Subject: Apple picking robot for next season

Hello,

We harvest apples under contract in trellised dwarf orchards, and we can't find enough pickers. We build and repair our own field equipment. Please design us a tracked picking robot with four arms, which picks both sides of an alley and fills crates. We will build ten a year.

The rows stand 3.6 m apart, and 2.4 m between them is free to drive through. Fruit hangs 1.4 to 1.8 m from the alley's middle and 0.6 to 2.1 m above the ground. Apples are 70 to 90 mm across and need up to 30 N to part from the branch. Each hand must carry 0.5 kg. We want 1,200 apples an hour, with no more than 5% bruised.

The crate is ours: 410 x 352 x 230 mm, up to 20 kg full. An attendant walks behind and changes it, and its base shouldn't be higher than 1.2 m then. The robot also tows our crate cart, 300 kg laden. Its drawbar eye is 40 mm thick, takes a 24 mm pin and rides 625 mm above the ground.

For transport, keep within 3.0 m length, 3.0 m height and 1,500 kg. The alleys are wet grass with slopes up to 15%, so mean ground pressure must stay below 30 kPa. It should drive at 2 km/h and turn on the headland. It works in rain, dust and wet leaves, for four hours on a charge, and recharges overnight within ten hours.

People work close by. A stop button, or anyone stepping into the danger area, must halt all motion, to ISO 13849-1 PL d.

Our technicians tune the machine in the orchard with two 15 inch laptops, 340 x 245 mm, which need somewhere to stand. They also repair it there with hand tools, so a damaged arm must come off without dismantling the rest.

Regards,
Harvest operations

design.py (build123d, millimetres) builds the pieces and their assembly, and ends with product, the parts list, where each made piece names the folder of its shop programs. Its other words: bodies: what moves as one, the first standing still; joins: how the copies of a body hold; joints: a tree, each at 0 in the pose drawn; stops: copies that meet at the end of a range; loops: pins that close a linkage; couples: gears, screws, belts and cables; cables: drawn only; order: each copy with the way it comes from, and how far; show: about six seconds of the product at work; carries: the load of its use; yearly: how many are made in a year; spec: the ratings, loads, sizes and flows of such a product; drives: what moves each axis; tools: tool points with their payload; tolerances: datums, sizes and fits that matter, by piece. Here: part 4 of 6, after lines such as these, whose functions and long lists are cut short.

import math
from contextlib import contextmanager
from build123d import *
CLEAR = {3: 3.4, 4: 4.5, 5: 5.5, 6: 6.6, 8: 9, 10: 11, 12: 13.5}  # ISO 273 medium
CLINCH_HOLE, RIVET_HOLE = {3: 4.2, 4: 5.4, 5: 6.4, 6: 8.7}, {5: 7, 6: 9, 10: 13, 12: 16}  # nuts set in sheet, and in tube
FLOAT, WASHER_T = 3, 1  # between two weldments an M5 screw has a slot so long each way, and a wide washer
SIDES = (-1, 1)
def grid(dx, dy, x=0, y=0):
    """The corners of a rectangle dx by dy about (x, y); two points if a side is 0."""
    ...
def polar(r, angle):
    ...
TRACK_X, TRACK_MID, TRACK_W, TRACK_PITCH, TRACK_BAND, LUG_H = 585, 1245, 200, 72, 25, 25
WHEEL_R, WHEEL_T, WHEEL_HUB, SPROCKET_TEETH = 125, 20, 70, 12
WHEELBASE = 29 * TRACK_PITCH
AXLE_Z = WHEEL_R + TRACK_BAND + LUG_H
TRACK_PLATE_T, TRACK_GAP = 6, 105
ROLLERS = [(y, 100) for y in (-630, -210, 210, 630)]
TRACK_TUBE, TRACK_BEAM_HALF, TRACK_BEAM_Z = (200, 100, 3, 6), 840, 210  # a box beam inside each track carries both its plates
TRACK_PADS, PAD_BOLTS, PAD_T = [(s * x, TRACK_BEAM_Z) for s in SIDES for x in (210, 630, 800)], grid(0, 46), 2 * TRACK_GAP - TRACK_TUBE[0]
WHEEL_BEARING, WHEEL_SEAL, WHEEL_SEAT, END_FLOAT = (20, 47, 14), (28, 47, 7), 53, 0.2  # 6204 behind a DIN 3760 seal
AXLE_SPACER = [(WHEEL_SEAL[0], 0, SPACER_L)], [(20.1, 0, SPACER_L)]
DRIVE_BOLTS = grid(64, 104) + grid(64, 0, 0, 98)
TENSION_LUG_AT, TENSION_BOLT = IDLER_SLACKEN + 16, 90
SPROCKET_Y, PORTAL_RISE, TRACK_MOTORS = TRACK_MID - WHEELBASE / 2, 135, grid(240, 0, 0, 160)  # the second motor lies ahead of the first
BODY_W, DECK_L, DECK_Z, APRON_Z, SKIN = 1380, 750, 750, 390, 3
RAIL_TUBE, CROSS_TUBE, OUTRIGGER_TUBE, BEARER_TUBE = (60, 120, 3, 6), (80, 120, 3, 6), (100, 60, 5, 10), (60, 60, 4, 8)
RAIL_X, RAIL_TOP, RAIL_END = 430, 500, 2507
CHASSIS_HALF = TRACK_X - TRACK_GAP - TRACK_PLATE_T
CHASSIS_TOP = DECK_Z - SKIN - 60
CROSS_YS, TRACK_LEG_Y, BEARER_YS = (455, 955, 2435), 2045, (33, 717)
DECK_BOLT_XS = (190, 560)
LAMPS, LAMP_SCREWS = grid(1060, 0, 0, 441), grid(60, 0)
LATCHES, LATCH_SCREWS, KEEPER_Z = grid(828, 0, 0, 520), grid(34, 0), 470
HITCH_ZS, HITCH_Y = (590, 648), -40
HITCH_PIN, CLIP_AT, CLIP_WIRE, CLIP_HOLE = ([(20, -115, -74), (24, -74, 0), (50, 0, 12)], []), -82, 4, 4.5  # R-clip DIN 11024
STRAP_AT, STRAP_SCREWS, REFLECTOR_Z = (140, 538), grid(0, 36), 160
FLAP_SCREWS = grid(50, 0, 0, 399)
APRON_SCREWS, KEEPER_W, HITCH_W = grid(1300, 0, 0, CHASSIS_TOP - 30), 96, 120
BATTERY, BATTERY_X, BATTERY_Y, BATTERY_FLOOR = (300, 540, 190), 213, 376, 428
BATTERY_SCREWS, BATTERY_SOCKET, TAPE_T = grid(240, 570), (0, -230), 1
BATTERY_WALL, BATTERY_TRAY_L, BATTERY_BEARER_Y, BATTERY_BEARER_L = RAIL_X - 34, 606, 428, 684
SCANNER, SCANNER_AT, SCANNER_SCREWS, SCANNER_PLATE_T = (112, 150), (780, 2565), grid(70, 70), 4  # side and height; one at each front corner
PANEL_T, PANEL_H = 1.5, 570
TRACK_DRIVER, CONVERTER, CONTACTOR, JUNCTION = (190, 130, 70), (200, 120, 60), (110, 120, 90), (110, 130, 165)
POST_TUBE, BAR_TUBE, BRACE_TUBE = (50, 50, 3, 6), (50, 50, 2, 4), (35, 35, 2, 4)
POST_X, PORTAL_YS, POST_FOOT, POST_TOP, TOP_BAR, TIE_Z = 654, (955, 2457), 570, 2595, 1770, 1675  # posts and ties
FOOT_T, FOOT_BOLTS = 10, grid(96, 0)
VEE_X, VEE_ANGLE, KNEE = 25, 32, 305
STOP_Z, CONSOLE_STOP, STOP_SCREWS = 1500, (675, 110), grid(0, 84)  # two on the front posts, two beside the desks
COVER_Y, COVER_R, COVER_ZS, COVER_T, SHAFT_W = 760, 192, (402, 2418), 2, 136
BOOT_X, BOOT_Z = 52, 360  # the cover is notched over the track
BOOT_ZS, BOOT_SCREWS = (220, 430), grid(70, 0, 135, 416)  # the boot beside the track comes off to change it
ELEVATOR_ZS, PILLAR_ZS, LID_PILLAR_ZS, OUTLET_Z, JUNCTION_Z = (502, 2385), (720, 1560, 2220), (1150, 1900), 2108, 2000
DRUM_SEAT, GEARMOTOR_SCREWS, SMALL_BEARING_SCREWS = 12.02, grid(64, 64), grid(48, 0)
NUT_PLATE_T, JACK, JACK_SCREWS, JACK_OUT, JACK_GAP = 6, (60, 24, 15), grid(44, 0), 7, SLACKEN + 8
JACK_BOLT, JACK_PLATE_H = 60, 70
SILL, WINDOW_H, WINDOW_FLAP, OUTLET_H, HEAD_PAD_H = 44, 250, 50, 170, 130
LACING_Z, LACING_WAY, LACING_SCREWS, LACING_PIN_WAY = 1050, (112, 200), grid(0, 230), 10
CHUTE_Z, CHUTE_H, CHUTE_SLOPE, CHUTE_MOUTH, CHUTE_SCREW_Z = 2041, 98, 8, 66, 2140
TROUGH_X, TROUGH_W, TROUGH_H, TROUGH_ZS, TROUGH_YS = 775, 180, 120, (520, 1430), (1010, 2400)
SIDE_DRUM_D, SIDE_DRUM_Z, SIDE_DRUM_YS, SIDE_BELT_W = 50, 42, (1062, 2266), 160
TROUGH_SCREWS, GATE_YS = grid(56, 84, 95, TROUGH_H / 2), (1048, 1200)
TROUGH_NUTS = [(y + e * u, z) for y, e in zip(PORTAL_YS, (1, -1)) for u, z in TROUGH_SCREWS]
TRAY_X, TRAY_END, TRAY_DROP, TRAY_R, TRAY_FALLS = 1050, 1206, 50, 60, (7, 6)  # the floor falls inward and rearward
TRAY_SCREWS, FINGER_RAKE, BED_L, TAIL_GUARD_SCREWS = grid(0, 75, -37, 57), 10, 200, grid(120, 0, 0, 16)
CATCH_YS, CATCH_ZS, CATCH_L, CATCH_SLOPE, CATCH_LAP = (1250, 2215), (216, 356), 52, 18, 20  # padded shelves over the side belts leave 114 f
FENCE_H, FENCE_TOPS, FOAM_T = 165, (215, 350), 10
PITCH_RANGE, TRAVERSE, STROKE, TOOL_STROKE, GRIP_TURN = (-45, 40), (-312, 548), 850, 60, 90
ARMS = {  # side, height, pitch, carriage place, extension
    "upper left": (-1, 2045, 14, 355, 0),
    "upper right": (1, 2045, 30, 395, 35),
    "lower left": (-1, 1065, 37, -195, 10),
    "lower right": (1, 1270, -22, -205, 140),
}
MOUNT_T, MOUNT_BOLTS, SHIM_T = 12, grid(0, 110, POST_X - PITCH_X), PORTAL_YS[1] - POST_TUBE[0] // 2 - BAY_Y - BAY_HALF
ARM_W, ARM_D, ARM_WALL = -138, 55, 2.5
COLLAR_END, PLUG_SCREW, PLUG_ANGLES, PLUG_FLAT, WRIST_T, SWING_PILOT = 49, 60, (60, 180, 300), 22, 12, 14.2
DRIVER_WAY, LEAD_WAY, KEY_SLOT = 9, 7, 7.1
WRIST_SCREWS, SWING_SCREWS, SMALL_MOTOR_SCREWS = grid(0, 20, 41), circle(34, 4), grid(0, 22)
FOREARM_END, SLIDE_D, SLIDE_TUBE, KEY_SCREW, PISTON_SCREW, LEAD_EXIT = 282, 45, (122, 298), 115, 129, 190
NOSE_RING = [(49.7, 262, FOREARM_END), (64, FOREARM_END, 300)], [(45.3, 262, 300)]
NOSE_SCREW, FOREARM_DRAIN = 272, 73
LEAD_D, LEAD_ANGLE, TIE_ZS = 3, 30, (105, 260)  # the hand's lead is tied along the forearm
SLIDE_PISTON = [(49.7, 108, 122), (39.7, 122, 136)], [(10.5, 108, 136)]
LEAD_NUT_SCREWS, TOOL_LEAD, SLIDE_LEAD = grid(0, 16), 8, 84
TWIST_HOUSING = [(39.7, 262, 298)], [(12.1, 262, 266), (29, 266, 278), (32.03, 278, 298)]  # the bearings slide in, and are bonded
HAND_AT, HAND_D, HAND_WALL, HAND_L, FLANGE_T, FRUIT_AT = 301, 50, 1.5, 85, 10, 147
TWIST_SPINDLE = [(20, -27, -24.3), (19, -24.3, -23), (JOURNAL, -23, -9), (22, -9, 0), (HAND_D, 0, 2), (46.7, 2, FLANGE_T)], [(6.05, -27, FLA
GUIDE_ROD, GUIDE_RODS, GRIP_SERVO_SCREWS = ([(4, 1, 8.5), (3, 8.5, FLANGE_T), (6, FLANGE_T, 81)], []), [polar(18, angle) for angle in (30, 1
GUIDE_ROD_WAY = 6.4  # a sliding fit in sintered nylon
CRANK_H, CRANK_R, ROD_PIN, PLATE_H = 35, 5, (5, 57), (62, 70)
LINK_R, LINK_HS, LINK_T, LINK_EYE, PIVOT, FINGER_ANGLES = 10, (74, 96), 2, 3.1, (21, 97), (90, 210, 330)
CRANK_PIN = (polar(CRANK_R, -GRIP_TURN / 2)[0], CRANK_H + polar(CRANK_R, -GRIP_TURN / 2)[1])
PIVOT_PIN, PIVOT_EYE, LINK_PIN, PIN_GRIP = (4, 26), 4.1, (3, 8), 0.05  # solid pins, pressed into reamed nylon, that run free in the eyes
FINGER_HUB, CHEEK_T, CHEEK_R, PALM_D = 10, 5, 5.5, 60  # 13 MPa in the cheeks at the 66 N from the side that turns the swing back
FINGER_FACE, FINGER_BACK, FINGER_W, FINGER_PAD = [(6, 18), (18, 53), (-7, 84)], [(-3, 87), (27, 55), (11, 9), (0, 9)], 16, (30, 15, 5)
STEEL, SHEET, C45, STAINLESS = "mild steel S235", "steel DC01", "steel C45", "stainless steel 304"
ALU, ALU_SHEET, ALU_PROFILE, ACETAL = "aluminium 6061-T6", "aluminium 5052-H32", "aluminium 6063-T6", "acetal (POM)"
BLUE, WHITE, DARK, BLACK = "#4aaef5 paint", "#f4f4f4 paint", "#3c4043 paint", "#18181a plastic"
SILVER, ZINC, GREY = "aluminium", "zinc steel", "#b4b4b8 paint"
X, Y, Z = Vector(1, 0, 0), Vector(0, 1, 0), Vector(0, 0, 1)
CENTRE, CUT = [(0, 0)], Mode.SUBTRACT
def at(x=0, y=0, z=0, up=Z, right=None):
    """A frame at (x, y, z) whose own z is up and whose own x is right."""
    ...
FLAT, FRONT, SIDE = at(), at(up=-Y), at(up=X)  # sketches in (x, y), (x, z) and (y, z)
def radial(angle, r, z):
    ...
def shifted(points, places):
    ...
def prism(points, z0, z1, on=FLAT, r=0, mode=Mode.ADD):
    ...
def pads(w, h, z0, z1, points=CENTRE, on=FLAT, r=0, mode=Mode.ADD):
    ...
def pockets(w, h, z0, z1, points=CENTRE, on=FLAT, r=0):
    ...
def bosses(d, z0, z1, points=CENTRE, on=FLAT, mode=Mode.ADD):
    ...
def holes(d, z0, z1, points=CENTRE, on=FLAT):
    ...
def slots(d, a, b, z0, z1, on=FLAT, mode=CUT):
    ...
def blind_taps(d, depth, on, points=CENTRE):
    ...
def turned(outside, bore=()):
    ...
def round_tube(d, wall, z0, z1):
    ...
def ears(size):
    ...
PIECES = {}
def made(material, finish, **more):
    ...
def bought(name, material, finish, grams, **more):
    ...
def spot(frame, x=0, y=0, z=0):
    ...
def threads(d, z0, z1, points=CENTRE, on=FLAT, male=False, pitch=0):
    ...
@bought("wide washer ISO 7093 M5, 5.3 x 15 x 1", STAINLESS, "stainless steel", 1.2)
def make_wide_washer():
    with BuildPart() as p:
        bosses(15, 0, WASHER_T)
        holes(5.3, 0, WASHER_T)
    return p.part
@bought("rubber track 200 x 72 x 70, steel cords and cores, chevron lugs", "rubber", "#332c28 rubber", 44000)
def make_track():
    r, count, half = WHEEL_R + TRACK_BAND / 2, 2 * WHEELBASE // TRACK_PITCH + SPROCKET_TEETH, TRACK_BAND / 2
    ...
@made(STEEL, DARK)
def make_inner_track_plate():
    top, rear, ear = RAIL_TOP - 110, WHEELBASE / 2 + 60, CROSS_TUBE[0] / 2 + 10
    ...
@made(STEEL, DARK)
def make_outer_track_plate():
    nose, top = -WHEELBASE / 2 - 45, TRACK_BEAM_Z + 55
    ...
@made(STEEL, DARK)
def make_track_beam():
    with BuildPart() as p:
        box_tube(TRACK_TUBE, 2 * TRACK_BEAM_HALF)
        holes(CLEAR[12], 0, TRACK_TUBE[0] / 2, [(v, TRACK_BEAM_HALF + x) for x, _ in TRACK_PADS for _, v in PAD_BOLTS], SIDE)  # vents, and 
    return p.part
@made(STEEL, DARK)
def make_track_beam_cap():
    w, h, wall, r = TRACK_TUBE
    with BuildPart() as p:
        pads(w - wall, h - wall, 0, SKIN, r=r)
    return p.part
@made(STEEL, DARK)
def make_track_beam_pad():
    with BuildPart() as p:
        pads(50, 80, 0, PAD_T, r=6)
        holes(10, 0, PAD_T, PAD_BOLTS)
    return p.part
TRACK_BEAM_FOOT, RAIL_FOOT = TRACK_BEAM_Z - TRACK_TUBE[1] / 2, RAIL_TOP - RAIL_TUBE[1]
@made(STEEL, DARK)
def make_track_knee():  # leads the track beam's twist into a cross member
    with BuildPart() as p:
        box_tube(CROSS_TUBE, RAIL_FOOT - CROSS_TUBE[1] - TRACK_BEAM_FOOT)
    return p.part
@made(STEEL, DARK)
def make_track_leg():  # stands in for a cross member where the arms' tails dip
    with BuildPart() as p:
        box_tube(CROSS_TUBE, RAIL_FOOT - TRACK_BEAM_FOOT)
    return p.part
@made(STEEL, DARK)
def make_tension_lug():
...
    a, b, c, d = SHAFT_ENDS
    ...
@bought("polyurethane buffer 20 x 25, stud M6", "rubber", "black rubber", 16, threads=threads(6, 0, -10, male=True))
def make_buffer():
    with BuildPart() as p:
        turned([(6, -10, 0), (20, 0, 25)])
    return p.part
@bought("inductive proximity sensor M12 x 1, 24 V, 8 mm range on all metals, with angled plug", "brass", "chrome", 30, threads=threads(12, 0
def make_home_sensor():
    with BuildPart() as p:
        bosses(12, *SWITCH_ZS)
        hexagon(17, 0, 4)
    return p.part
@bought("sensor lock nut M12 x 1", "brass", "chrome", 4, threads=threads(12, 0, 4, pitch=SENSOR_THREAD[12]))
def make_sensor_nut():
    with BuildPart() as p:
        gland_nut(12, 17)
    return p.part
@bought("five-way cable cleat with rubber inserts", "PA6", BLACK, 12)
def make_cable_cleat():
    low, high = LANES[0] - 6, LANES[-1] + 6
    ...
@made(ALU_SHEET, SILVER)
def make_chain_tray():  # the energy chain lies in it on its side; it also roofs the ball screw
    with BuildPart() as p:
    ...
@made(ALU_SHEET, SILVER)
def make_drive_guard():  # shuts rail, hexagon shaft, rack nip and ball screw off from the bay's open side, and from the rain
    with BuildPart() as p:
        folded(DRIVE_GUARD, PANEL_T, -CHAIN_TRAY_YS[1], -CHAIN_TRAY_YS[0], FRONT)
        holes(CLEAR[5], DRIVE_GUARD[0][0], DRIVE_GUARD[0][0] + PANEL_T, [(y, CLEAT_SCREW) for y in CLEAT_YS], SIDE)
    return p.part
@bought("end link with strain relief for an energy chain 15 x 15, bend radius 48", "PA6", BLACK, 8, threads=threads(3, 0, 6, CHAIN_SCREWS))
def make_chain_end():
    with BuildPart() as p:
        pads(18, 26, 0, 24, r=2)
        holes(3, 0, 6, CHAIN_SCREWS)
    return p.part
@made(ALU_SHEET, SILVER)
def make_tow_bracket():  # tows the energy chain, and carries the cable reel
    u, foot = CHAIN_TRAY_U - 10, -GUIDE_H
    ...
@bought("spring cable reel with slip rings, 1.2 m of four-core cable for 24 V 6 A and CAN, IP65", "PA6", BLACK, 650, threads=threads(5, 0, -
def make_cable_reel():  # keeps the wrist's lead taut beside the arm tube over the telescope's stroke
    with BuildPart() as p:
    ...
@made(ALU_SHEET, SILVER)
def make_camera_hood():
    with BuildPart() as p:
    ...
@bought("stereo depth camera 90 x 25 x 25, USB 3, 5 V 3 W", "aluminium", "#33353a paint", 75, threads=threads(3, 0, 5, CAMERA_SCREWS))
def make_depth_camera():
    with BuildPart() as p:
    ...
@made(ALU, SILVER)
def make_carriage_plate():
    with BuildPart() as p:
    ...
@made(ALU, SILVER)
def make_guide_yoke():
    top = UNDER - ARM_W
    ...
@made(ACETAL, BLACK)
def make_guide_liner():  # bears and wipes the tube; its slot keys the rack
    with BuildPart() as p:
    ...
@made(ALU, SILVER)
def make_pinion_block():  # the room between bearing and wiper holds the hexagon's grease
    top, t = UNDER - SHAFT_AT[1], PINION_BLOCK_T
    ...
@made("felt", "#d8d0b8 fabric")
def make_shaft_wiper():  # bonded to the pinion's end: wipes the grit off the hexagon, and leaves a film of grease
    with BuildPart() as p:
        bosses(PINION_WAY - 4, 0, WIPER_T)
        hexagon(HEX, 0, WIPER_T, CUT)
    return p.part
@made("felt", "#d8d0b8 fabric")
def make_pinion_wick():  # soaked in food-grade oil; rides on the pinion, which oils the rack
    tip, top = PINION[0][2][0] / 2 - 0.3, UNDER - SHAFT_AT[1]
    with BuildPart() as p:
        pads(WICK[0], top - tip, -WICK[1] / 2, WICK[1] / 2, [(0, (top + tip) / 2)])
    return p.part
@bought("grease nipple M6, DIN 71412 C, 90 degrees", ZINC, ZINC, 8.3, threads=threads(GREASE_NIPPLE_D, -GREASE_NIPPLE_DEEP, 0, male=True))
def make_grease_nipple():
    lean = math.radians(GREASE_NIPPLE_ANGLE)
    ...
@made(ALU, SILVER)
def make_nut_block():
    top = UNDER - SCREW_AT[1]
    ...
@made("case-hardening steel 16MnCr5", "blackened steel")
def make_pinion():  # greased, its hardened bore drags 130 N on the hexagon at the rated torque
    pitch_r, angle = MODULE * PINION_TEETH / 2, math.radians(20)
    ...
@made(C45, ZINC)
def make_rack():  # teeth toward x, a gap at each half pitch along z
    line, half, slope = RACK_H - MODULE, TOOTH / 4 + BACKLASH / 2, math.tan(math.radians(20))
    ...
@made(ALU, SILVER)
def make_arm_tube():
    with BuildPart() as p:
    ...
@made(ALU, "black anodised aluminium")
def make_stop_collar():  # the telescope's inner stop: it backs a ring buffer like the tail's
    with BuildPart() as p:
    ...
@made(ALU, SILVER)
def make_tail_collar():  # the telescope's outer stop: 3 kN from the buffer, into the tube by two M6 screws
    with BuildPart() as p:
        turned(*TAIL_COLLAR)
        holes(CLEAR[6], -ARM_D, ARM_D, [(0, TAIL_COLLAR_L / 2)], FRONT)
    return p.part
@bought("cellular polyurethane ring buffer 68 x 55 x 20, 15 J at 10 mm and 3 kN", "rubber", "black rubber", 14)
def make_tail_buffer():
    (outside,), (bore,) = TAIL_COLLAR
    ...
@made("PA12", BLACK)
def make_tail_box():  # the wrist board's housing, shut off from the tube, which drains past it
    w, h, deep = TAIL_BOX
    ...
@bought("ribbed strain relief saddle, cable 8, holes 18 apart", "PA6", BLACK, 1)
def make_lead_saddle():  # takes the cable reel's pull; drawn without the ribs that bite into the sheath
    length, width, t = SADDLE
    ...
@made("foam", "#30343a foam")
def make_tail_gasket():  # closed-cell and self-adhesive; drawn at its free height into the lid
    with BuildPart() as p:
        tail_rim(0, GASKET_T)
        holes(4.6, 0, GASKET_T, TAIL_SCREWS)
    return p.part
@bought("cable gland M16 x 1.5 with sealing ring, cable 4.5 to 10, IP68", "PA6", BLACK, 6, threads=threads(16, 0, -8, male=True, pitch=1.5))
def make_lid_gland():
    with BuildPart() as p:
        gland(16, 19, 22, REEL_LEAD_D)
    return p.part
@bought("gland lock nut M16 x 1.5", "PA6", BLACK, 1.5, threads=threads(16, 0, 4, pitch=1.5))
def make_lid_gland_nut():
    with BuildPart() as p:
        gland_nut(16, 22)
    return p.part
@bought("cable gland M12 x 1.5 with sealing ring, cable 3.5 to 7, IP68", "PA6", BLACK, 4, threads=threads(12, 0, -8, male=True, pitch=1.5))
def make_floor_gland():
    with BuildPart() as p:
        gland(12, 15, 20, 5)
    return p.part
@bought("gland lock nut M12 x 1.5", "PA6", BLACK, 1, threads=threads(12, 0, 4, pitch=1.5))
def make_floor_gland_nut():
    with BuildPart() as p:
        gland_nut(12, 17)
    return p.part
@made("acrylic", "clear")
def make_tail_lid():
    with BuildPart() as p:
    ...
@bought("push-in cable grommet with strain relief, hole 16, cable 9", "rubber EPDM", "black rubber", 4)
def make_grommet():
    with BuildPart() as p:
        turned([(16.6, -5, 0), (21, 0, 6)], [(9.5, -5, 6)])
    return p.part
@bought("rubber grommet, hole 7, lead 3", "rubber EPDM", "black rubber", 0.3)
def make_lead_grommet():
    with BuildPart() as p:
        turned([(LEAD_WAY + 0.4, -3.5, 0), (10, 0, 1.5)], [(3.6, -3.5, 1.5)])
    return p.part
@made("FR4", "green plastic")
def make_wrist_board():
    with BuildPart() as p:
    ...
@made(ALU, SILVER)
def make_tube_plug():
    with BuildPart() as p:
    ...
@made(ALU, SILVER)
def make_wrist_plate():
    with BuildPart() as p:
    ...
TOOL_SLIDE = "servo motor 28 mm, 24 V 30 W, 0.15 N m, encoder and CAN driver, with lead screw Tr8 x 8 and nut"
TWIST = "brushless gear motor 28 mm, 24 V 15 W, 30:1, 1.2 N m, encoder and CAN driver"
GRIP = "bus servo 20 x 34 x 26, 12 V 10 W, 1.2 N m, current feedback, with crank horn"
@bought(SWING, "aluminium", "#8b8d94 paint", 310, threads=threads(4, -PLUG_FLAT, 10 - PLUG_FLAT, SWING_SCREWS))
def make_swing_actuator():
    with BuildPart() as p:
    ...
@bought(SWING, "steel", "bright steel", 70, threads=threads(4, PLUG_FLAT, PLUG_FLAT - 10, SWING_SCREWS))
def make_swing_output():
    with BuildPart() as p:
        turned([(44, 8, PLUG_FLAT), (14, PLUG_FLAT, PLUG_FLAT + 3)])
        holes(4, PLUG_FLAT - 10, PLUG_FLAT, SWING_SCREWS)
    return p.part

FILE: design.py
@made(ALU, SILVER)
def make_forearm_tube():
    with BuildPart() as p:
        round_tube(ARM_D, ARM_WALL, COLLAR_END, FOREARM_END)
        for angle in PLUG_ANGLES:
            holes(CLEAR[4], 0, ARM_D, on=radial(angle, 0, PLUG_SCREW))
            holes(3, 0, ARM_D, on=radial(angle, 0, NOSE_SCREW))
        holes(LEAD_WAY, 0, ARM_D, [(0, SLIDE_LEAD)], SIDE)
        holes(CLEAR[4], -ARM_D, 0, [(0, FOREARM_DRAIN)], SIDE)
        for start in (KEY_SCREW, LEAD_EXIT):  # underneath, out of the rain: for the slide's key screw and for its lead
            slots(KEY_SLOT, (0, start), (0, start + TOOL_STROKE), -ARM_D, 0, SIDE)
    return p.part


@made(ACETAL, BLACK)
def make_nose_ring():
    with BuildPart() as p:
        turned(*NOSE_RING)
        for angle in PLUG_ANGLES:  # three screw tips peg it in the tube
            holes(CLEAR[3], 0, ARM_D, on=radial(angle, 0, NOSE_SCREW))
    return p.part


@bought("cable tie 4.8 x 250, UV-resistant", "PA6", BLACK, 1.3)
def make_cable_tie():
    lead = [((ARM_D + LEAD_D) / 2, 0)]
    with BuildPart() as p:
        bosses(ARM_D + 2.4, -2.4, 2.4)
        bosses(LEAD_D + 2.6, -2.4, 2.4, lead)
        pads(5, 7, -4, 4, [(-ARM_D / 2 - 2.4, 0)])  # head
        holes(ARM_D, -4, 4)
        holes(LEAD_D + 0.2, -4, 4, lead)
    return p.part


@bought(TOOL_SLIDE, "steel", "#202124 paint", 130, threads=threads(3, 51, 59, SMALL_MOTOR_SCREWS))
def make_slide_motor():
    with BuildPart() as p:
        turned([(28, 51, 96)])
        holes(8.1, 76, 96)
        holes(3, 51, 59, SMALL_MOTOR_SCREWS)
    return p.part


@bought(TOOL_SLIDE, "stainless steel", "bright steel", 35)
def make_lead_screw():
    with BuildPart() as p:
        turned([(8, 76, 180)])
    return p.part


@bought(TOOL_SLIDE, "brass", "brass", 14)
def make_lead_nut():
    with BuildPart() as p:
        bosses(22, 104, 108)
        bosses(10.2, 108, 119)
        holes(8.1, 104, 119)
        holes(CLEAR[3], 104, 108, LEAD_NUT_SCREWS)
    return p.part


@made(ACETAL, "white plastic")
def make_slide_piston():
    with BuildPart() as p:
        turned(*SLIDE_PISTON)
        holes(3, 108, 136, LEAD_NUT_SCREWS)
        blind_taps(4, 12, radial(0, 25, KEY_SCREW))
        for angle in (0, 180):
            blind_taps(3, 9, radial(angle, 20, PISTON_SCREW))
    return p.part


@made(ALU, SILVER)
def make_slide_tube():
    with BuildPart() as p:
        round_tube(SLIDE_D, ARM_WALL, *SLIDE_TUBE)
        holes(CLEAR[3], -SLIDE_D, SLIDE_D, [(0, PISTON_SCREW)], SIDE)
        holes(LEAD_WAY, 0, SLIDE_D, [(0, LEAD_EXIT)], SIDE)
    return p.part


@made(ALU, SILVER)
def make_twist_housing():
    with BuildPart() as p:
        turned(*TWIST_HOUSING)
        holes(CLEAR[3], 262, 266, SMALL_MOTOR_SCREWS)
    return p.part


@bought(TWIST, "steel", "#202124 paint", 140, threads=threads(3, 262, 255, SMALL_MOTOR_SCREWS))
def make_twist_motor():
    with BuildPart() as p:
        turned([(28, 206, 262), (12, 262, 265)])
        holes(6.1, 245, 265)
        holes(3, 255, 262, SMALL_MOTOR_SCREWS)
    return p.part


@bought(TWIST, "steel", "bright steel", 14)
def make_twist_shaft():
    with BuildPart() as p:
        bosses(6, 245, HAND_AT + 9)
        pockets(6, 2, HAND_AT - 5, HAND_AT + 9, [(0, 3.5)])
    return p.part


@bought("shaft lip seal 22 x 32 x 5", "rubber NBR", "black rubber", 4)
def make_lip_seal():
    with BuildPart() as p:
        lip_seal(22, 32, 5)
    return p.part


@bought("shaft circlip DIN 471 20 x 1.2, groove 19 x 1.3", "spring steel", "blackened steel", 1.3, flexible=True)
def make_circlip():
    with BuildPart() as p:
        round_tube(23.4, 2.2, 0, 1.2)
        pockets(6, 3, 0, 1.2, [(11, 0)])
    return p.part


# ---------------------------------------------------------------- hand
@made(ALU, SILVER)
def make_twist_spindle():
    with BuildPart() as p:
        turned(*TWIST_SPINDLE)
        holes(4, 0, FLANGE_T, GUIDE_RODS)
        holes(3, 0, FLANGE_T, GRIP_SERVO_SCREWS)
        holes(4, 0, HAND_D, on=radial(90, 0, 6))
    return p.part


@made("stainless steel 303", "bright steel", threads=threads(4, 8.5, 1, male=True))
def make_guide_rod():
    with BuildPart() as p:
        turned(*GUIDE_ROD)
        blind_taps(3, 8, at(z=81))
    return p.part


@made(ALU, SILVER)
def make_hand_shell():
    with BuildPart() as p:
        round_tube(HAND_D, HAND_WALL, 2, HAND_L)
        holes(LEAD_WAY, 0, HAND_D, on=radial(90, 0, 20))
    return p.part


@bought(GRIP, "PA6", BLACK, 30)
def make_grip_servo():
    with BuildPart() as p:
        pads(20, 26, FLANGE_T, FLANGE_T + 34, [(0, -6)], r=2)
        slots(7, *GRIP_SERVO_SCREWS, FLANGE_T, FLANGE_T + 3, mode=Mode.ADD)
        holes(CLEAR[3], FLANGE_T, FLANGE_T + 3, GRIP_SERVO_SCREWS)
        holes(6.1, -7, 0, [(0, CRANK_H)], FRONT)
    return p.part


@bought(GRIP, "aluminium", SILVER, 3)
def make_grip_rocker():
    with BuildPart() as p:
        bosses(6, -8, 0, [(0, CRANK_H)], FRONT)
        bosses(16, -10, -7.3, [(0, CRANK_H)], FRONT)
        bosses(3, -14, -10, [CRANK_PIN], FRONT)
    return p.part


def link(length):
    slots(7, (0, 0), (length, 0), -LINK_T / 2, LINK_T / 2, mode=Mode.ADD)
    holes(LINK_EYE, -LINK_T, LINK_T, [(0, 0), (length, 0)])


@made(STAINLESS, "bright steel")
def make_grip_rod():
    with BuildPart() as p:
        link(math.dist(CRANK_PIN, ROD_PIN))
    return p.part


@made(STAINLESS, "bright steel")
def make_finger_link():
    with BuildPart() as p:
        link(LINK_HS[1] - LINK_HS[0])
    return p.part


ROD_Y, FORK_W, FORK_GAP = 11.3, 8, 2.5


@made("PA12", BLACK)
def make_grip_plate():
    with BuildPart() as p:
        bosses(30, *PLATE_H)
        for place in GUIDE_RODS:
            slots(9, [v / 2 for v in place], place, *PLATE_H, mode=Mode.ADD)
        bosses(10, PLATE_H[0] - 8, PLATE_H[1], GUIDE_RODS)
        holes(GUIDE_ROD_WAY, 0, PLATE_H[1], GUIDE_RODS)
        holes(6, *PLATE_H)
        pads(8, FORK_W, ROD_PIN[1] - 4, PLATE_H[1], [(ROD_PIN[0], ROD_Y)])
        pockets(8, FORK_GAP, ROD_PIN[1] - 4, PLATE_H[0], [(ROD_PIN[0], ROD_Y)])
        holes(LINK_PIN[0] - PIN_GRIP, -20, 0, [ROD_PIN], FRONT)
        for angle in FINGER_ANGLES:
            turn = Rot(0, 0, angle)
            pads(8, FORK_W, PLATE_H[1], LINK_HS[0] + 3.5, [(LINK_R, 0)], turn)
            pockets(8, FORK_GAP, PLATE_H[1], LINK_HS[0] + 4, [(LINK_R, 0)], turn)
            holes(LINK_PIN[0] - PIN_GRIP, -5, 5, [(LINK_R, LINK_HS[0])], turn * FRONT)
    return p.part


@made("PA12", BLACK)
def make_palm():
    (r, z), gap = PIVOT, FINGER_W + 0.6
    half = gap / 2 + CHEEK_T
    with BuildPart() as p:
        turned([(46.6, 81, HAND_L), (PALM_D, HAND_L, 91)])
        holes(30, 81, 85.5)
        holes(CLEAR[3], 81, 91, GUIDE_RODS)
        holes(8, 81, 91)
        for angle in FINGER_ANGLES:
            turn = Rot(0, 0, angle)
            prism([(r - CHEEK_R, 90), (r + CHEEK_R, 90), (r + CHEEK_R, z + CHEEK_R, 5), (r - CHEEK_R, z + CHEEK_R, 5)], -half, half, turn * FRONT)
            pockets(4 * CHEEK_R, gap, 91, 105, [(r, 0)], turn)
            holes(PIVOT_PIN[0] - PIN_GRIP, -half, half, [PIVOT], turn * FRONT)
            pockets(10.5, 3, 81, 91, [(LINK_R + 1, 0)], turn)
    return p.part


@bought("time-of-flight distance sensor 8 mm, 5 V 0.1 W", "ABS", "#501818 plastic", 3)
def make_palm_sensor():
    with BuildPart() as p:
        bosses(8, 85, 91)
        bosses(10, 91, 93)
    return p.part


@made("PA12", BLACK)
def make_finger():  # stiff, and hooked behind the widest part of a fruit of 60 to 100; its foam pads give
    lever = (LINK_R - PIVOT[0], LINK_HS[1] - PIVOT[1])
    with BuildPart() as p:
        prism(FINGER_FACE + FINGER_BACK, -FINGER_W / 2, FINGER_W / 2, r=1.5)
        slots(7.5, (0, 0), lever, -FORK_W / 2, FORK_W / 2, mode=Mode.ADD)
        bosses(FINGER_HUB, -FINGER_W / 2, FINGER_W / 2)
        prism([(-4, 2), (4, -2), (11, 11), (2, 11)], -FINGER_W / 2, FINGER_W / 2)
        pockets(12, 16, -FORK_GAP / 2, FORK_GAP / 2, [lever])
        slots(8, lever, shifted([lever], [polar(14, -45)])[0], -FORK_GAP / 2, FORK_GAP / 2)  # room for the link when the hand is open
        holes(PIVOT_EYE, -FINGER_W, FINGER_W)
        holes(LINK_PIN[0] - PIN_GRIP, -FORK_W, FORK_W, [lever])
    return p.part


@made("foam", "#2a2a2c foam")
def make_finger_pad():  # closed-cell, food grade
    length, w, t = FINGER_PAD
    with BuildPart() as p:
        pads(length, w, 0, t, r=3)
    return p.part


# ---------------------------------------------------------------- assembly: places, bodies, joins and order
PLACES, BODIES, ORDER = {}, {"frame": []}, []
JOINS, JOINTS, LOOPS, COUPLES, DRIVES, STOPS, TOOLS, CABLES = ([] for _ in range(8))
FRAMES, OWNERS, STEPS = [Location()], ["frame"], [ORDER]
SCREWS = {"Cap screw": "ISO4762 M", "Button screw": "ISO7380 M", "Hex bolt": "ISO4017 M", "Set screw": "ISO4026 M", "Tapping screw": "TAPPING "}
CAP, BUTTON, BOLT, GRUB, TAPPING = SCREWS

PIECES.update({"Lock nut": {"bought": "ISO4035 M10"}, "Plain washer": {"bought": "ISO7089 M12"}, "Threaded insert": {"bought": "INSERT M6x8"}})


@contextmanager
def within(frame=FLAT, body=None):
    """Places and ways inside are given in this frame, and copies go to this body."""
    FRAMES.append(FRAMES[-1] * frame)
    OWNERS.append(body or OWNERS[-1])
    yield
    FRAMES.pop()
    OWNERS.pop()


def point(x=0, y=0, z=0):
    return spot(FRAMES[-1], x, y, z)


def heading(way, frame=FLAT):
    frame = FRAMES[-1] * frame
    return [round(v, 9) for v in (frame * Pos(way)).position - frame.position]


def step(names, way, travel):
    move = {} if way is None else {"in_place": way} if isinstance(way, str) else {"path": [heading(v) for v in way]} if isinstance(way, list) else {"from": heading(way), "travel": travel}
    STEPS[-1].append({"put": names, **move})


@contextmanager
def group(way, travel=100):
    """What is put inside is built aside first, and then brought in as one."""
    STEPS.append([])
    yield
    steps = STEPS.pop()
    name = steps[0]["put"][0].lstrip("@").lower().replace("-", " ") + " group"
    ORDER.append({"group": name, "steps": steps})
    step(["@" + name], way, travel)


def copy(piece, place=FLAT, body=None):
    PLACES.setdefault(piece, []).append(FRAMES[-1] * place)
    name = f"{piece}-{len(PLACES[piece])}"
    BODIES.setdefault(body or OWNERS[-1], []).append(name)
    return name


def put(piece, place=FLAT, way=None, travel=60, body=None, **joins):
    name = copy(piece, place, body)
    step([name], way, travel)
    for how, others in joins.items():
        JOINS.extend([name, other, how] for other in ([others] if isinstance(others, str) else others))
    return name


def unit(parts, place=FLAT, way=None, travel=60):
    """The parts of a bought unit, each (piece, body), in one step."""
    names = [copy(piece, place, body) for piece, body in parts]
    step(names, way, travel)
    return names


def standard(kind, d, length):
    PIECES[piece := f"{kind} {d}x{length}"] = {"bought": f"{SCREWS[kind]}{d}x{length}", "finish": ZINC if kind == BOLT else "stainless steel"}
    return piece


def screws(kind, d, length, z, points=CENTRE, on=FLAT, body=None, travel=0):
    """Screws whose heads bear at height z of a frame. All that go into metal are set with medium thread locker."""
    with within(on, body):
        step([copy(standard(kind, d, length), Pos(x, y, z)) for x, y in points], Z, travel or length + 2)


def pin(size, on, body, into):
    d, length = size
    PIECES[piece := f"Dowel {d}x{length}"] = {"bought": f"ISO2338 {d}x{length}", "material": STAINLESS, "finish": "stainless steel"}
    with within(on, body):
        put(piece, Pos(0, 0, -length / 2), Z, length + 2, press=into)


def clinch_nuts(sheet, on, points=CENTRE, d=5, behind=0):
    """Pressed into the face at the frame, or into the one that lies so far behind it."""
    PIECES[piece := f"Clinch nut M{d}"] = {"bought": f"CLINCH M{d}"}
    way = -Z if behind else Z
    with within(on):
        step(nuts := [copy(piece, at(x, y, -behind, way)) for x, y in points], way, 30)
    JOINS.extend([nut, sheet, "press"] for nut in nuts)


def rivet_nuts(tube, on, points=CENTRE, d=5):
    PIECES[piece := f"Rivet nut M{d}"] = {"bought": f"knurled blind rivet nut M{d}, thin head", "material": "steel", "finish": ZINC, "grams": round((RIVET_HOLE[d] ** 2 - d**2) * (6 + d) / 160, 1), "threads": threads(d, -5, -6 - d)}
    with within(on):
        step(nuts := [copy(piece, Pos(x, y)) for x, y in points], Z, 30)
    JOINS.extend([nut, tube, "crimp"] for nut in nuts)


def screwed(piece, place, kind, d, length, z, points, travel=60):
    """A piece that comes down its own z and is screwed on from there."""
    with within(place):
        name = put(piece, FLAT, Z, travel)
        screws(kind, d, length, z, points)
    return name


def bearing(size, place, way, inner, outer, shaft):
    for ring in ("inner", "outer"):
        PIECES[f"Bearing {size} {ring}"] = {"bought": f"BEARING {size}"}
    rings = unit([(f"Bearing {size} inner", inner), (f"Bearing {size} outer", outer)], place, way)
    JOINS.append([rings[0], shaft, "press"])
    return rings[1]


def dowels(d, length, into, on, points):
    PIECES[piece := f"Dowel {d}x{length}"] = {"bought": f"ISO2338 {d}x{length}"}
    with within(on):
        step(pins := [copy(piece, Pos(x, y)) for x, y in points], Z, length + 2)
    JOINS.extend([name, into, "press"] for name in pins)


def joint(name, kind, place, axis, span=None, on=None, **more):
    """The joint has the name of the body that it moves."""
    JOINTS.append({"name": name, "type": kind, "on": on or OWNERS[-1], "moves": name, "at": point(*place), "axis": heading(axis), **({"range": list(span)} if span else {}), **more})
    return name


def drive(name, by, rated, peak, speed, **more):
    DRIVES.append({"joint": name, "by": list(by), "rated": rated, "peak": peak, "speed": speed, **more})


def hand_of(s):
    return "left" if s < 0 else "right"


def facing(s, x, y, z):
    """A frame on an upright face that looks along s times x; its y is up."""
    return at(x, y, z, X * s, Y * s)


def track_frame(s):
    """x along the track toward its sprocket at the rear, y up, z to the left."""
    return facing(-1, s * TRACK_X, TRACK_MID, 0)


def tension_lug(plate, side):
    put("Tension lug", at(TENSION_LUG_AT - WHEELBASE / 2, AXLE_Z, side * (TRACK_GAP - 14), X, Z), Z * -side, weld=plate)


def tension_bolt(side):
    put("Lock nut", at(TENSION_LUG_AT + 12 - WHEELBASE / 2, AXLE_Z, side * (TRACK_GAP - 14), X), X, 40)
    screws(BOLT, 10, TENSION_BOLT, TENSION_BOLT, on=at(AXLE_SPACER[0][0][0] / 2 - WHEELBASE / 2, AXLE_Z, side * (TRACK_GAP - 14), X), travel=TENSION_BOLT - 5)


def fit_track_frame(s, members, rail):
    x, out = s * (CHASSIS_HALF - CROSS_TUBE[1] / 2), Z * -s
    knees = [put("Track knee", at(x, y, TRACK_BEAM_FOOT, Z, Y), X * s, weld=member) for y, member in zip(CROSS_YS[:2], members)]
    knees.append(put("Track leg", at(x, TRACK_LEG_Y, TRACK_BEAM_FOOT, Z, Y), -Z, weld=rail))
    with within(track_frame(s)):
        plate = put("Inner track plate", Pos(0, 0, s * (TRACK_GAP + TRACK_PLATE_T / 2) - TRACK_PLATE_T / 2), out, weld=members + knees)
        tension_lug(plate, s)
        with group(out):
            beam = put("Track beam", at(-TRACK_BEAM_HALF, TRACK_BEAM_Z, s * PAD_T / 2, X, out), weld=plate)
            for e in SIDES:
                put("Track beam cap", at(e * TRACK_BEAM_HALF, TRACK_BEAM_Z, s * PAD_T / 2, X * e, out), X * e, weld=beam)
            for place in TRACK_PADS:
                put("Track beam pad", at(*place, s * (PAD_T - TRACK_GAP), out), out, weld=beam)


def fit_transaxle():
    tracks = [f"{hand_of(s)} track" for s in SIDES]
    with within(Pos(0, SPROCKET_Y, AXLE_Z)):
        case, shafts = copy("Track gearbox"), [copy("Track shaft", face, name) for face, name in zip(PORTAL_FACES, tracks)]
        step([case, *shafts, *(copy("Track motor", SIDE * Pos(*place)) for place in TRACK_MOTORS)], -Y, 450)
        for face, name, shaft in zip(PORTAL_FACES, tracks, shafts):
            screws(BOLT, 10, 25, TRACK_PLATE_T, DRIVE_BOLTS, face)
            drive(joint(name, "hinge", spot(face, z=40), -X), [case, shaft], 330, 700, 270, brake=True)


def fit_chassis():  # MIG fillet welds
    members = [copy("Cross member", at(-CHASSIS_HALF, y, RAIL_TOP - 180, X)) for y in CROSS_YS]
    step(members, None, 0)
    rails = [put("Chassis rail", at(s * RAIL_X, SKIN, RAIL_TOP - 60, Y), Z, weld=members) for s in SIDES]
    for s in SIDES:
        fit_track_frame(s, members, rails[s > 0])
    bearer = put("Battery bearer", at(y=BATTERY_BEARER_Y, up=-Y), Z, weld=members[0])
    with group(Z, 120):
        tray = put("Battery tray", Pos(0, BATTERY_Y), weld=[*rails, bearer])
        spine = put("Battery spine", at(y=BATTERY_Y, up=X), Z, weld=tray)
        put("Battery end plate", at(y=BATTERY_Y + BATTERY_TRAY_L / 2 + SKIN, up=-Y), Y, weld=[tray, spine])
        clinch_nuts(tray, Pos(0, BATTERY_Y, BATTERY_FLOOR), shifted(BATTERY_SCREWS, grid(2 * BATTERY_X, 0)), 6, SKIN)
    for y in PORTAL_YS:
        outrigger = put("Outrigger", at(-OUTRIGGER_HALF, y, RAIL_TOP + 30, X), Z, weld=rails)
        rivet_nuts(outrigger, Pos(0, y, POST_FOOT - FOOT_T), shifted(FOOT_BOLTS, grid(2 * POST_X, 0)), 12)
    for s in SIDES:
        put("Scanner bracket", at(s * SCANNER_AT[0], SCANNER_AT[1], RAIL_TOP - SCANNER_PLATE_T / 2, Z * s, X * s), -Z, weld=outrigger)
    bearers = []
    for x, y in zip(DECK_BOLT_XS, BEARER_YS):
        legs = [put("Deck leg", Pos(s * RAIL_X, y, RAIL_TOP), Z, weld=rail) for s, rail in zip(SIDES, rails)]
        bearers.append(put("Deck bearer", at(-BEARER_HALF, y, CHASSIS_TOP - 30, X), Z, weld=legs))
        rivet_nuts(bearers[-1], Pos(0, y, CHASSIS_TOP), grid(2 * x, 0), 10)
    post = put("Hitch post", Pos(0, BEARER_YS[0], HITCH_ZS[0] - 10), -Y, 80, weld=bearers[0])
    lugs = [put("Hitch lug", Pos(0, 0, z), -Y, weld=tube) for z, tube in zip(HITCH_ZS, (post, bearers[0]))]
    for s, rail, (x, _) in zip(SIDES, rails, LATCHES):
        put("Latch keeper", at(x, SKIN - 7, KEEPER_Z + TRACK_PLATE_T / 2, Z * s, X * s), -Y, weld=rail)
        put("Skirt", at(s * (BODY_W - SKIN) / 2, up=X), X * s, weld=bearers)
    fit_transaxle()
    for s in SIDES:
        for k, y in enumerate(PORTAL_YS, 1):
            put("Outrigger plug", facing(s, s * OUTRIGGER_HALF, y, RAIL_TOP + 30), X * s, press=f"Outrigger-{k}")
        with within(at(s * SCANNER_AT[0], SCANNER_AT[1], RAIL_TOP - SCANNER_PLATE_T, Z, X * s)):
            put("Safety scanner", FLAT, -Z)
            screws(BUTTON, 5, 12, SCANNER_PLATE_T, SCANNER_SCREWS)
        with within(Pos(s * BATTERY_X, BATTERY_Y, BATTERY_FLOOR)):
            for x, _ in BATTERY_SCREWS[::2]:
                put("Slide tape", Pos(x, 0), Z, 20, glue=tray)
            put("Battery", Pos(0, 0, TAPE_T), -Y, 760)
            screws(BUTTON, 6, 12, TAPE_T + 4, BATTERY_SCREWS)
    rivet_nuts(bearers[0], at(y=SKIN, up=-Y), APRON_SCREWS, 6)
    with group(-Y):
        apron = put("Apron")
        clinch_nuts(apron, FRONT, shifted(LAMP_SCREWS, LAMPS) + shifted(LATCH_SCREWS, LATCHES), 4, SKIN)
        for s, lamp, latch in zip(SIDES, LAMPS, LATCHES):
            screwed("Tail lamp", FRONT * Pos(*lamp), BUTTON, 4, 20, 15, LAMP_SCREWS)
            screwed("Toggle latch", FRONT * Pos(*latch), BUTTON, 4, 8, 3, LATCH_SCREWS)
            with within(at(s * TRACK_X, SKIN, 0, Y, -X)):
                put("Mud flap", FLAT, Z)
                put("Flap strip", Pos(0, 0, 4), Z)
            screws(BUTTON, 5, 12, 0, FLAP_SCREWS, at(s * TRACK_X, up=-Y))
        with within(FRONT * Pos(*STRAP_AT)):
            clinch_nuts(apron, FLAT, STRAP_SCREWS, 5, SKIN)
            strap = put("Earthing strap", FLAT, Z)
            screwed("Strap plate", Pos(0, 0, 4), BUTTON, 5, 12, SKIN, STRAP_SCREWS)
            put("Reflector", Pos(0, REFLECTOR_Z - STRAP_AT[1], 4), Z, glue=strap)
    screws(BUTTON, 6, 16, 0, APRON_SCREWS, FRONT)
    with within(Pos(0, HITCH_Y, HITCH_ZS[1] + 12)):
        put("Hitch clip", at(z=CLIP_AT, up=-Z), -X, 60, snap=put("Hitch pin", FLAT, Z, 140, rests=lugs[1]))


def fit_wheel(name, out, x, y, idler=False):
    with within(Pos(x, y)):
        with group(out, 250):
            wheel = hub = put("Idler hub" if idler else "Track roller", body=name)
            if idler:
                wheel = put("Idler", Pos(0, 0, -WHEEL_T / 2), Z, 100, name, weld=hub)
            put("Wheel axle", FLAT, Z, 200)
            for s in SIDES:
                with within(at(z=s * WHEEL_SEAT, up=Z * s)):
                    JOINS.append([unit([("Wheel bearing inner", None), ("Wheel bearing outer", name)], FLAT, Z)[1], hub, "press"])
                    put("Wheel seal", Pos(0, 0, WHEEL_BEARING[2] + 1), Z, body=name, press=hub)
                    put("Axle spacer", Pos(0, 0, WHEEL_BEARING[2]), Z)
        screws(BOLT, 10, 25, TRACK_GAP + TRACK_PLATE_T, on=at(up=-out))
        joint(name, "hinge", (0, 0, WHEEL_SEAT + 7), Z)
    return name, wheel


def fit_track(s):
    name, idler_at, out = f"{hand_of(s)} track", (-WHEELBASE / 2, AXLE_Z), Z * -s
    with within(track_frame(s)):
        with within(at(WHEELBASE / 2, AXLE_Z, 0, out), name):
            with group(Z):
                sprocket = put("Sprocket", Pos(0, 0, -WHEEL_T / 2), Z, weld=put("Sprocket hub"))
            screwed("End washer", Pos(0, 0, 30), BOLT, 12, 25, TRACK_PLATE_T, CENTRE)
        wheels = [fit_wheel(f"{hand_of(s)} idler", out, *idler_at, True)]
        tension_bolt(s)
        wheels += [fit_wheel(f"{hand_of(s)} roller {k}", out, *place) for k, place in enumerate(ROLLERS, 1)]
        track = put("Track", Pos(*idler_at), "threaded")  # endless: with boot and outer plate off and the idler right back, it goes over the sprocket first, then over the idler
        COUPLES.extend({"follows": body, "drive": name, "between": [wheel, sprocket], "belt": track} for body, wheel in wheels)
        with group(out):
            tension_lug(put("Outer track plate", Pos(out * (TRACK_GAP + TRACK_PLATE_T / 2) - Z * TRACK_PLATE_T / 2)), -s)
            tension_bolt(-s)
        for length, places in ((20, shifted(PAD_BOLTS, TRACK_PADS)), (25, ROLLERS + [idler_at])):
            screws(BOLT, 10, length, TRACK_GAP + TRACK_PLATE_T, [(x, -s * y) for x, y in places], at(up=out))


def fit_stop(name, tube, place):
    with within(place):
        rivet_nuts(tube, FLAT, STOP_SCREWS)
        parts = unit([("Stop box", None), ("Stop button", name)], FLAT, Z)
        screws(BUTTON, 5, 16, 4, STOP_SCREWS)
        joint(name, "slide", (0, 0, 55), -Z, (0, 5), holds_by=parts)


def fit_portals():
    with group(Z):
        bars = [put("Top bar", at(-TOP_BAR / 2, PORTAL_YS[0], POST_TOP + 25, X))]
        runners = [put("Top runner", at(s * (TOP_BAR / 2 - 45), PORTAL_YS[0] + 25, POST_TOP + 25, Y, -X), Y, weld=bars) for s in SIDES]
        bars.append(put("Top bar", at(-TOP_BAR / 2, PORTAL_YS[1], POST_TOP + 25, X), Y, weld=runners))
        for y, bar, out in zip(PORTAL_YS, bars, (1, -1)):
            posts = [put("Portal post", at(s * POST_X, y, POST_FOOT, Z, X * out), -Z, weld=bar) for s in SIDES]
            tie = put("Portal tie", at(25 - POST_X, y, TIE_Z, X), Y, weld=posts)
            for s, post in zip(SIDES, posts):
                put("Post foot", Pos(s * POST_X, y, POST_FOOT - FOOT_T), -Z, weld=post)
                for z in TROUGH_ZS:
                    put("Trough bracket", facing(out, s * (POST_X + 25 + TRACK_PLATE_T / 2), y, z), X * s, weld=post)
                if out > 0:
                    c, n = polar(1, VEE_ANGLE)
                    put("Vee brace", at(s * VEE_X, y, TIE_Z + 25, Vector(s * n, 0, c), Vector(s * c, 0, -n)), Y, weld=[tie, bar])
                else:
                    put("Knee brace", at(s * (POST_X - 25), y, POST_TOP - KNEE, Vector(-s, 0, 1), Vector(-s, 0, -1)), Y, weld=[post, bar])
    for y, bar, out in zip(PORTAL_YS, bars, (1, -1)):
        for s in SIDES:
            screws(BOLT, 12, 30, POST_FOOT, shifted(FOOT_BOLTS, [(s * POST_X, y)]))
            put("Bar plug", facing(s, s * TOP_BAR / 2, y, POST_TOP + 25), X * s, press=bar)
            post = f"Portal post-{(s + 3) // 2 + 1 - out}"
            heights = [z + v for side, z, *_ in ARMS.values() if side == s for _, v in MOUNT_BOLTS]
            rivet_nuts(post, at(s * POST_X, y + 25 * out, 0, Y * out, X * -out), [(0, z) for z in heights], 10)
            if out < 0:
                fit_stop(f"front {hand_of(s)} stop", post, at(s * POST_X, y + 25, STOP_Z, Y, -X))


def fit_head_drum(name, drum, place, width, wall, drop=None):
    """The gear motor on the wall at place, its drum inside. Gives the drum, and the frame of the far wall's bearing."""
    with within(place):
        inside = Pos(0, 0, -wall) * Rot(180, 0, 0)
        if drop:
            head = put(drum, inside, drop, 120, name)
        motor = unit([("Gearmotor", None), ("Gearmotor shaft", name)], FLAT, Z)
        screws(CAP, 5, 50, 42, GEARMOTOR_SCREWS)
        if not drop:
            head = put(drum, inside, -Z, 60, name)
        screws(GRUB, 6, 16, 0, on=inside * radial(0, 21, 22), body=name, travel=60)
        drive(joint(name, "hinge", (0, 0, 15), Z), motor, 5, 9, 480)
        return head, place * at(z=-width - 2 * wall, up=-Z)


def fit_small_bearing(place, body, length, kind=BUTTON):
    with within(place):
        unit([("Small bearing housing", None), ("Small bearing insert", body)], FLAT, Z, 30)
        screws(kind, 5, length, 6, SMALL_BEARING_SCREWS)


def lock_small_bearing(place, body):
    screws(GRUB, 3, 3, 0, on=place * radial(90, 9, 13.7), body=body, travel=40)


def fit_belt(name, belt, place, head, roller, roller_place, way):
    tail, _ = unit([(f"{roller} roller", f"{name} tail"), (f"{roller} axle", None)], roller_place, way, 120)
    with within(roller_place):
        joint(f"{name} tail", "hinge", (0, 0, 20), Z)
    COUPLES.append({"follows": f"{name} tail", "drive": name, "between": [tail, head], "belt": put(belt, place, "threaded")})


def fit_jack(cover, front):
    with within(cover * Pos(0, jack_height(front), 0 if front else COVER_T)):
        if not front:
            put("Jack plate", Pos(0, 0, -COVER_T), Z)
        put("Jack block", at(z=JACK[1] / 2, up=Y if front else -Y), X, 90)
        screws(BUTTON, 5, 30, JACK[1], JACK_SCREWS)
        screws(BOLT, 6, JACK_BOLT, JACK_BOLT - JACK_GAP, on=at(z=JACK_OUT if front else JACK[1] - JACK_OUT, up=-Y))


def fit_elevator(s):
    name, x, near = f"{hand_of(s)} elevator", s * POST_X, COVER_Y + COVER_T
    far, mid = near + SHAFT_W, near + SHAFT_W / 2

    def across(y0, y1, z=0):
        return at(x, y1 if s > 0 else y0, z, Y * -s, X * s)

    rear, front = at(x, COVER_Y, 0, -Y), at(x, far + COVER_T, 0, Y, -X)
    with group(X * s, 450):
        face = put("Cover face", across(COVER_Y, near))
        wall = put("Cover inner wall", across(near, far), Y, weld=face)
        put("Stripper comb", at(s * (CHUTE_END + 2 * COVER_T), mid, OUTLET_Z - 1, Y * -s, X * s), Y, 110, weld=wall)
        outer = put("Cover outer wall", facing(s, x + s * (COVER_R - COVER_T), mid, 0), Y, weld=face)
        for piece, z in zip(("Inlet comb", "Inlet ledge"), SILLS):
            put(piece, at(x + s * (COVER_R - 2 * COVER_T), mid, z - 3, Y * s, X * -s), Y, 140, weld=outer)
        put("Cover arch", across(near, far, COVER_ZS[1]), Z, weld=[face, wall, outer])
        put("Head pad", facing(s, s * (CHUTE_END + COVER_T), mid, OUTLET_Z + OUTLET_H), X * s, 20, glue=wall)
        for z in SILLS:
            put("Window flap", facing(-s, x + s * (COVER_R - COVER_T), mid, z + WINDOW_H), X * -s, 20, glue=outer)
        for z, places in ((JUNCTION_Z, ears(JUNCTION)), (LACING_Z, LACING_SCREWS)):
            clinch_nuts(wall, facing(-s, s * CHUTE_END, mid, z), places, 4, COVER_T)
        clinch_nuts(face, at(x, near, jack_height(False), Y), JACK_SCREWS)
        clinch_nuts(face, at(s * CHUTE_SCREWS[1][0], near, CHUTE_SCREW_Z, Y), CENTRE)
        clinch_nuts(face, at(x, near, 0, Y, -X), [(-s * u, v) for u, v in BOOT_SCREWS])
        put("Motor nut plate", at(x, near, ELEVATOR_ZS[1], Y), Y, 150)
        head, seat = fit_head_drum(name, "Head drum", rear * Pos(0, ELEVATOR_ZS[1]), SHAFT_W, COVER_T)
        step([copy("Pillar", at(x, near, z, Y)) for z in PILLAR_ZS + LID_PILLAR_ZS], Y, 150)
        fit_belt(name, "Elevator belt", at(x, mid, ELEVATOR_ZS[0], Y * s, Z), head, "Tail", at(x, near, ELEVATOR_ZS[0], Y), Y)
        screws(BUTTON, 8, 16, 0, [(0, z) for z in PILLAR_ZS + LID_PILLAR_ZS + ELEVATOR_ZS[:1]], rear)
        put("Bearing nut plate", at(x, far, ELEVATOR_ZS[1], -Y), Y)
        with group(Y, 60):
            back = put("Cover back", across(far, far + COVER_T))
            clinch_nuts(back, at(x, far, jack_height(True), -Y), JACK_SCREWS)
            clinch_nuts(back, at(s * CHUTE_SCREWS[1][0], far, CHUTE_SCREW_Z, -Y), CENTRE)
            clinch_nuts(back, at(x, far, 0, -Y), [(s * u, v) for u, v in TRAY_NUTS + BOOT_SCREWS])
        screws(BUTTON, 8, 16, 0, [(0, z) for z in LID_PILLAR_ZS + ELEVATOR_ZS[:1]], front)
        fit_small_bearing(seat, name, 16, BOLT)  # a spanner reaches these beside the post
        lock_small_bearing(seat, name)
        fit_jack(rear, False)
        fit_jack(front, True)
        screwed("Lacing hatch", facing(-s, s * CHUTE_END, mid, LACING_Z), BUTTON, 4, 6, PANEL_T, LACING_SCREWS)
        screwed("Conveyor driver", facing(-s, s * CHUTE_END, mid, JUNCTION_Z), BUTTON, 4, 8, 3, ears(JUNCTION))
    step([copy("Cover spacer", front * Pos(0, z)) for z in PILLAR_ZS], X * s, 250)
    screws(CAP, 8, 50, 30 + POST_TUBE[2], [(0, z) for z in PILLAR_ZS], front, travel=150)
    with group(X * s, 200), within(across(COVER_Y, far + COVER_T)):
        cheek = put("Boot cheek", Pos(0, 0, -COVER_T))
        rims = [put(piece, place, Z, weld=cheek) for piece, place in (("Boot wall", at(BOOT_X, up=X)), ("Cover heel", Pos(0, COVER_ZS[0]) * Rot(0, 0, -HEEL_ANGLE)))]
        put("Boot cheek", Pos(0, 0, CHUTE_W), Z, weld=rims)
    for cover, e in ((rear, s), (front, -s)):
        screws(BUTTON, 5, 8, COVER_T, [(e * u, v) for u, v in BOOT_SCREWS], cover)


def side_drive(s):
    return at(-s * TROUGH_W / 2, SIDE_DRUM_YS[1], SIDE_DRUM_Z, X * -s, Y * s)


def fit_catcher(s, channel, high):
    """The hand lets the fruit go over the outer shelf; the fence opposite keeps it on the belt."""
    y, sheets = sum(CATCH_YS) / 2, [("High catch shelf", s, CATCH_ZS[1]), ("Catch shelf", -s, CATCH_ZS[0])] if high else [("Catch shelf", s, CATCH_ZS[0])]
    frames = [at(e * TROUGH_W / 2, y, 0, Y * e, X * -e) for _, e, _ in sheets]
    shelves = [put(piece, frame, X * e, 100, weld=channel) for (piece, e, _), frame in zip(sheets, frames)]
    back = facing(-s, -s * (TROUGH_W / 2 + PANEL_T * high), y, FENCE_TOPS[high])
    fence = put("Catch fence", back, X * -s, weld=shelves[1] if high else channel)
    put("Catch pad", back * at(y=-CATCH_L / 2, up=-Z), Z, 100, glue=fence)
    for (*_, z), frame, shelf in zip(sheets, frames, shelves):
        put("Catch pad", frame * Pos(0, z) * Rot(0, 0, -CATCH_SLOPE) * at(CATCH_L / 2 + 3, PANEL_T, 0, Y, Z), Z, 30, glue=shelf)


def fit_trough(s, level, z):
    name, inner = f"{level} {hand_of(s)} belt", -s * TROUGH_W / 2
    with within(Pos(s * TROUGH_X, 0, z)):
        with group(X * s, 200):
            channel = put(f"{hand_of(s).title()} trough")
            put("Belt bed", Pos(0, GATE_YS[1], SIDE_DRUM_Z + SIDE_DRUM_D / 2 - PANEL_T), Z, 80, weld=channel)
            put("Trough end", at(y=TROUGH_YS[1], up=-Y), Y, weld=channel)
            put("Plough", at(0, GATE_YS[0] - 6 + TROUGH_IN / 2, TROUGH_H - 23, Z * s, X * s), Z, weld=channel)
            with within(Pos(-inner, COVER_Y, -TRAY_DROP)):
                kerb = put("Tray kerb", at(s * COVER_T / 2, up=X), X * s, weld=channel)
                wall = put(f"{hand_of(s).title()} tray wall", at(0, 0, TROUGH_H / 2, Z * s, X * s), X * s, weld=[channel, kerb])
                put("Tray tab", at(0, CHUTE_W + SKIN / 2, 0, Y * -s, X * s), -Y, 20, weld=kerb)
                ramp = tray_ramp(s)
                put("Tray liner", ramp * Pos(0, 0, 4 * s), Z, 130, glue=put("Tray floor", ramp, Z, 130, weld=[wall, kerb]))
            fit_catcher(s, channel, name == "lower right belt")
            clinch_nuts(channel, Pos(0, TROUGH_YS[0], COVER_T), TAIL_GUARD_SCREWS)
            drum = [(SIDE_DRUM_YS[1], SIDE_DRUM_Z)]
            for e, places in ((s, TROUGH_NUTS + shifted(GEARMOTOR_SCREWS, drum)), (-s, shifted(SMALL_BEARING_SCREWS, drum))):
                for u, v in places:
                    clinch_nuts(channel, facing(e, -e * TROUGH_IN / 2, u, v), CENTRE)
            head, seat = fit_head_drum(name, "Side drum", side_drive(s), TROUGH_IN, COVER_T, -Y)
            fit_small_bearing(seat, name, 12)
            lock_small_bearing(seat, name)
            fit_belt(name, "Side belt", at(0, SIDE_DRUM_YS[0], SIDE_DRUM_Z, X), head, "Side", at(-TROUGH_IN / 2, SIDE_DRUM_YS[0], SIDE_DRUM_Z, X), [Y * -90, Z * 150])
            for e in SIDES:
                screws(BUTTON, 8, 16, TROUGH_W / 2, on=facing(e, 0, SIDE_DRUM_YS[0], SIDE_DRUM_Z))
            put("Tail guard", Pos(0, TROUGH_YS[0]), -Y)
            screws(BUTTON, 5, 8, PANEL_T, TAIL_GUARD_SCREWS, at(y=TROUGH_YS[0], up=-Z, right=-X))
        for u, v in TRAY_SCREWS:
            screws(BUTTON, 5, 8, SKIN, on=at(s * u - inner, COVER_Y + CHUTE_W, v - TRAY_DROP, Y), travel=16)
        for y, e in zip(PORTAL_YS, (-s, s)):
            for u, v in TROUGH_SCREWS:
                with within(facing(-s, inner, y, 0) * Pos(e * u, v, TRACK_PLATE_T)):
                    put("Wide washer", FLAT, Z, 300)
                    screws(BUTTON, 5, 12, WASHER_T, travel=300)
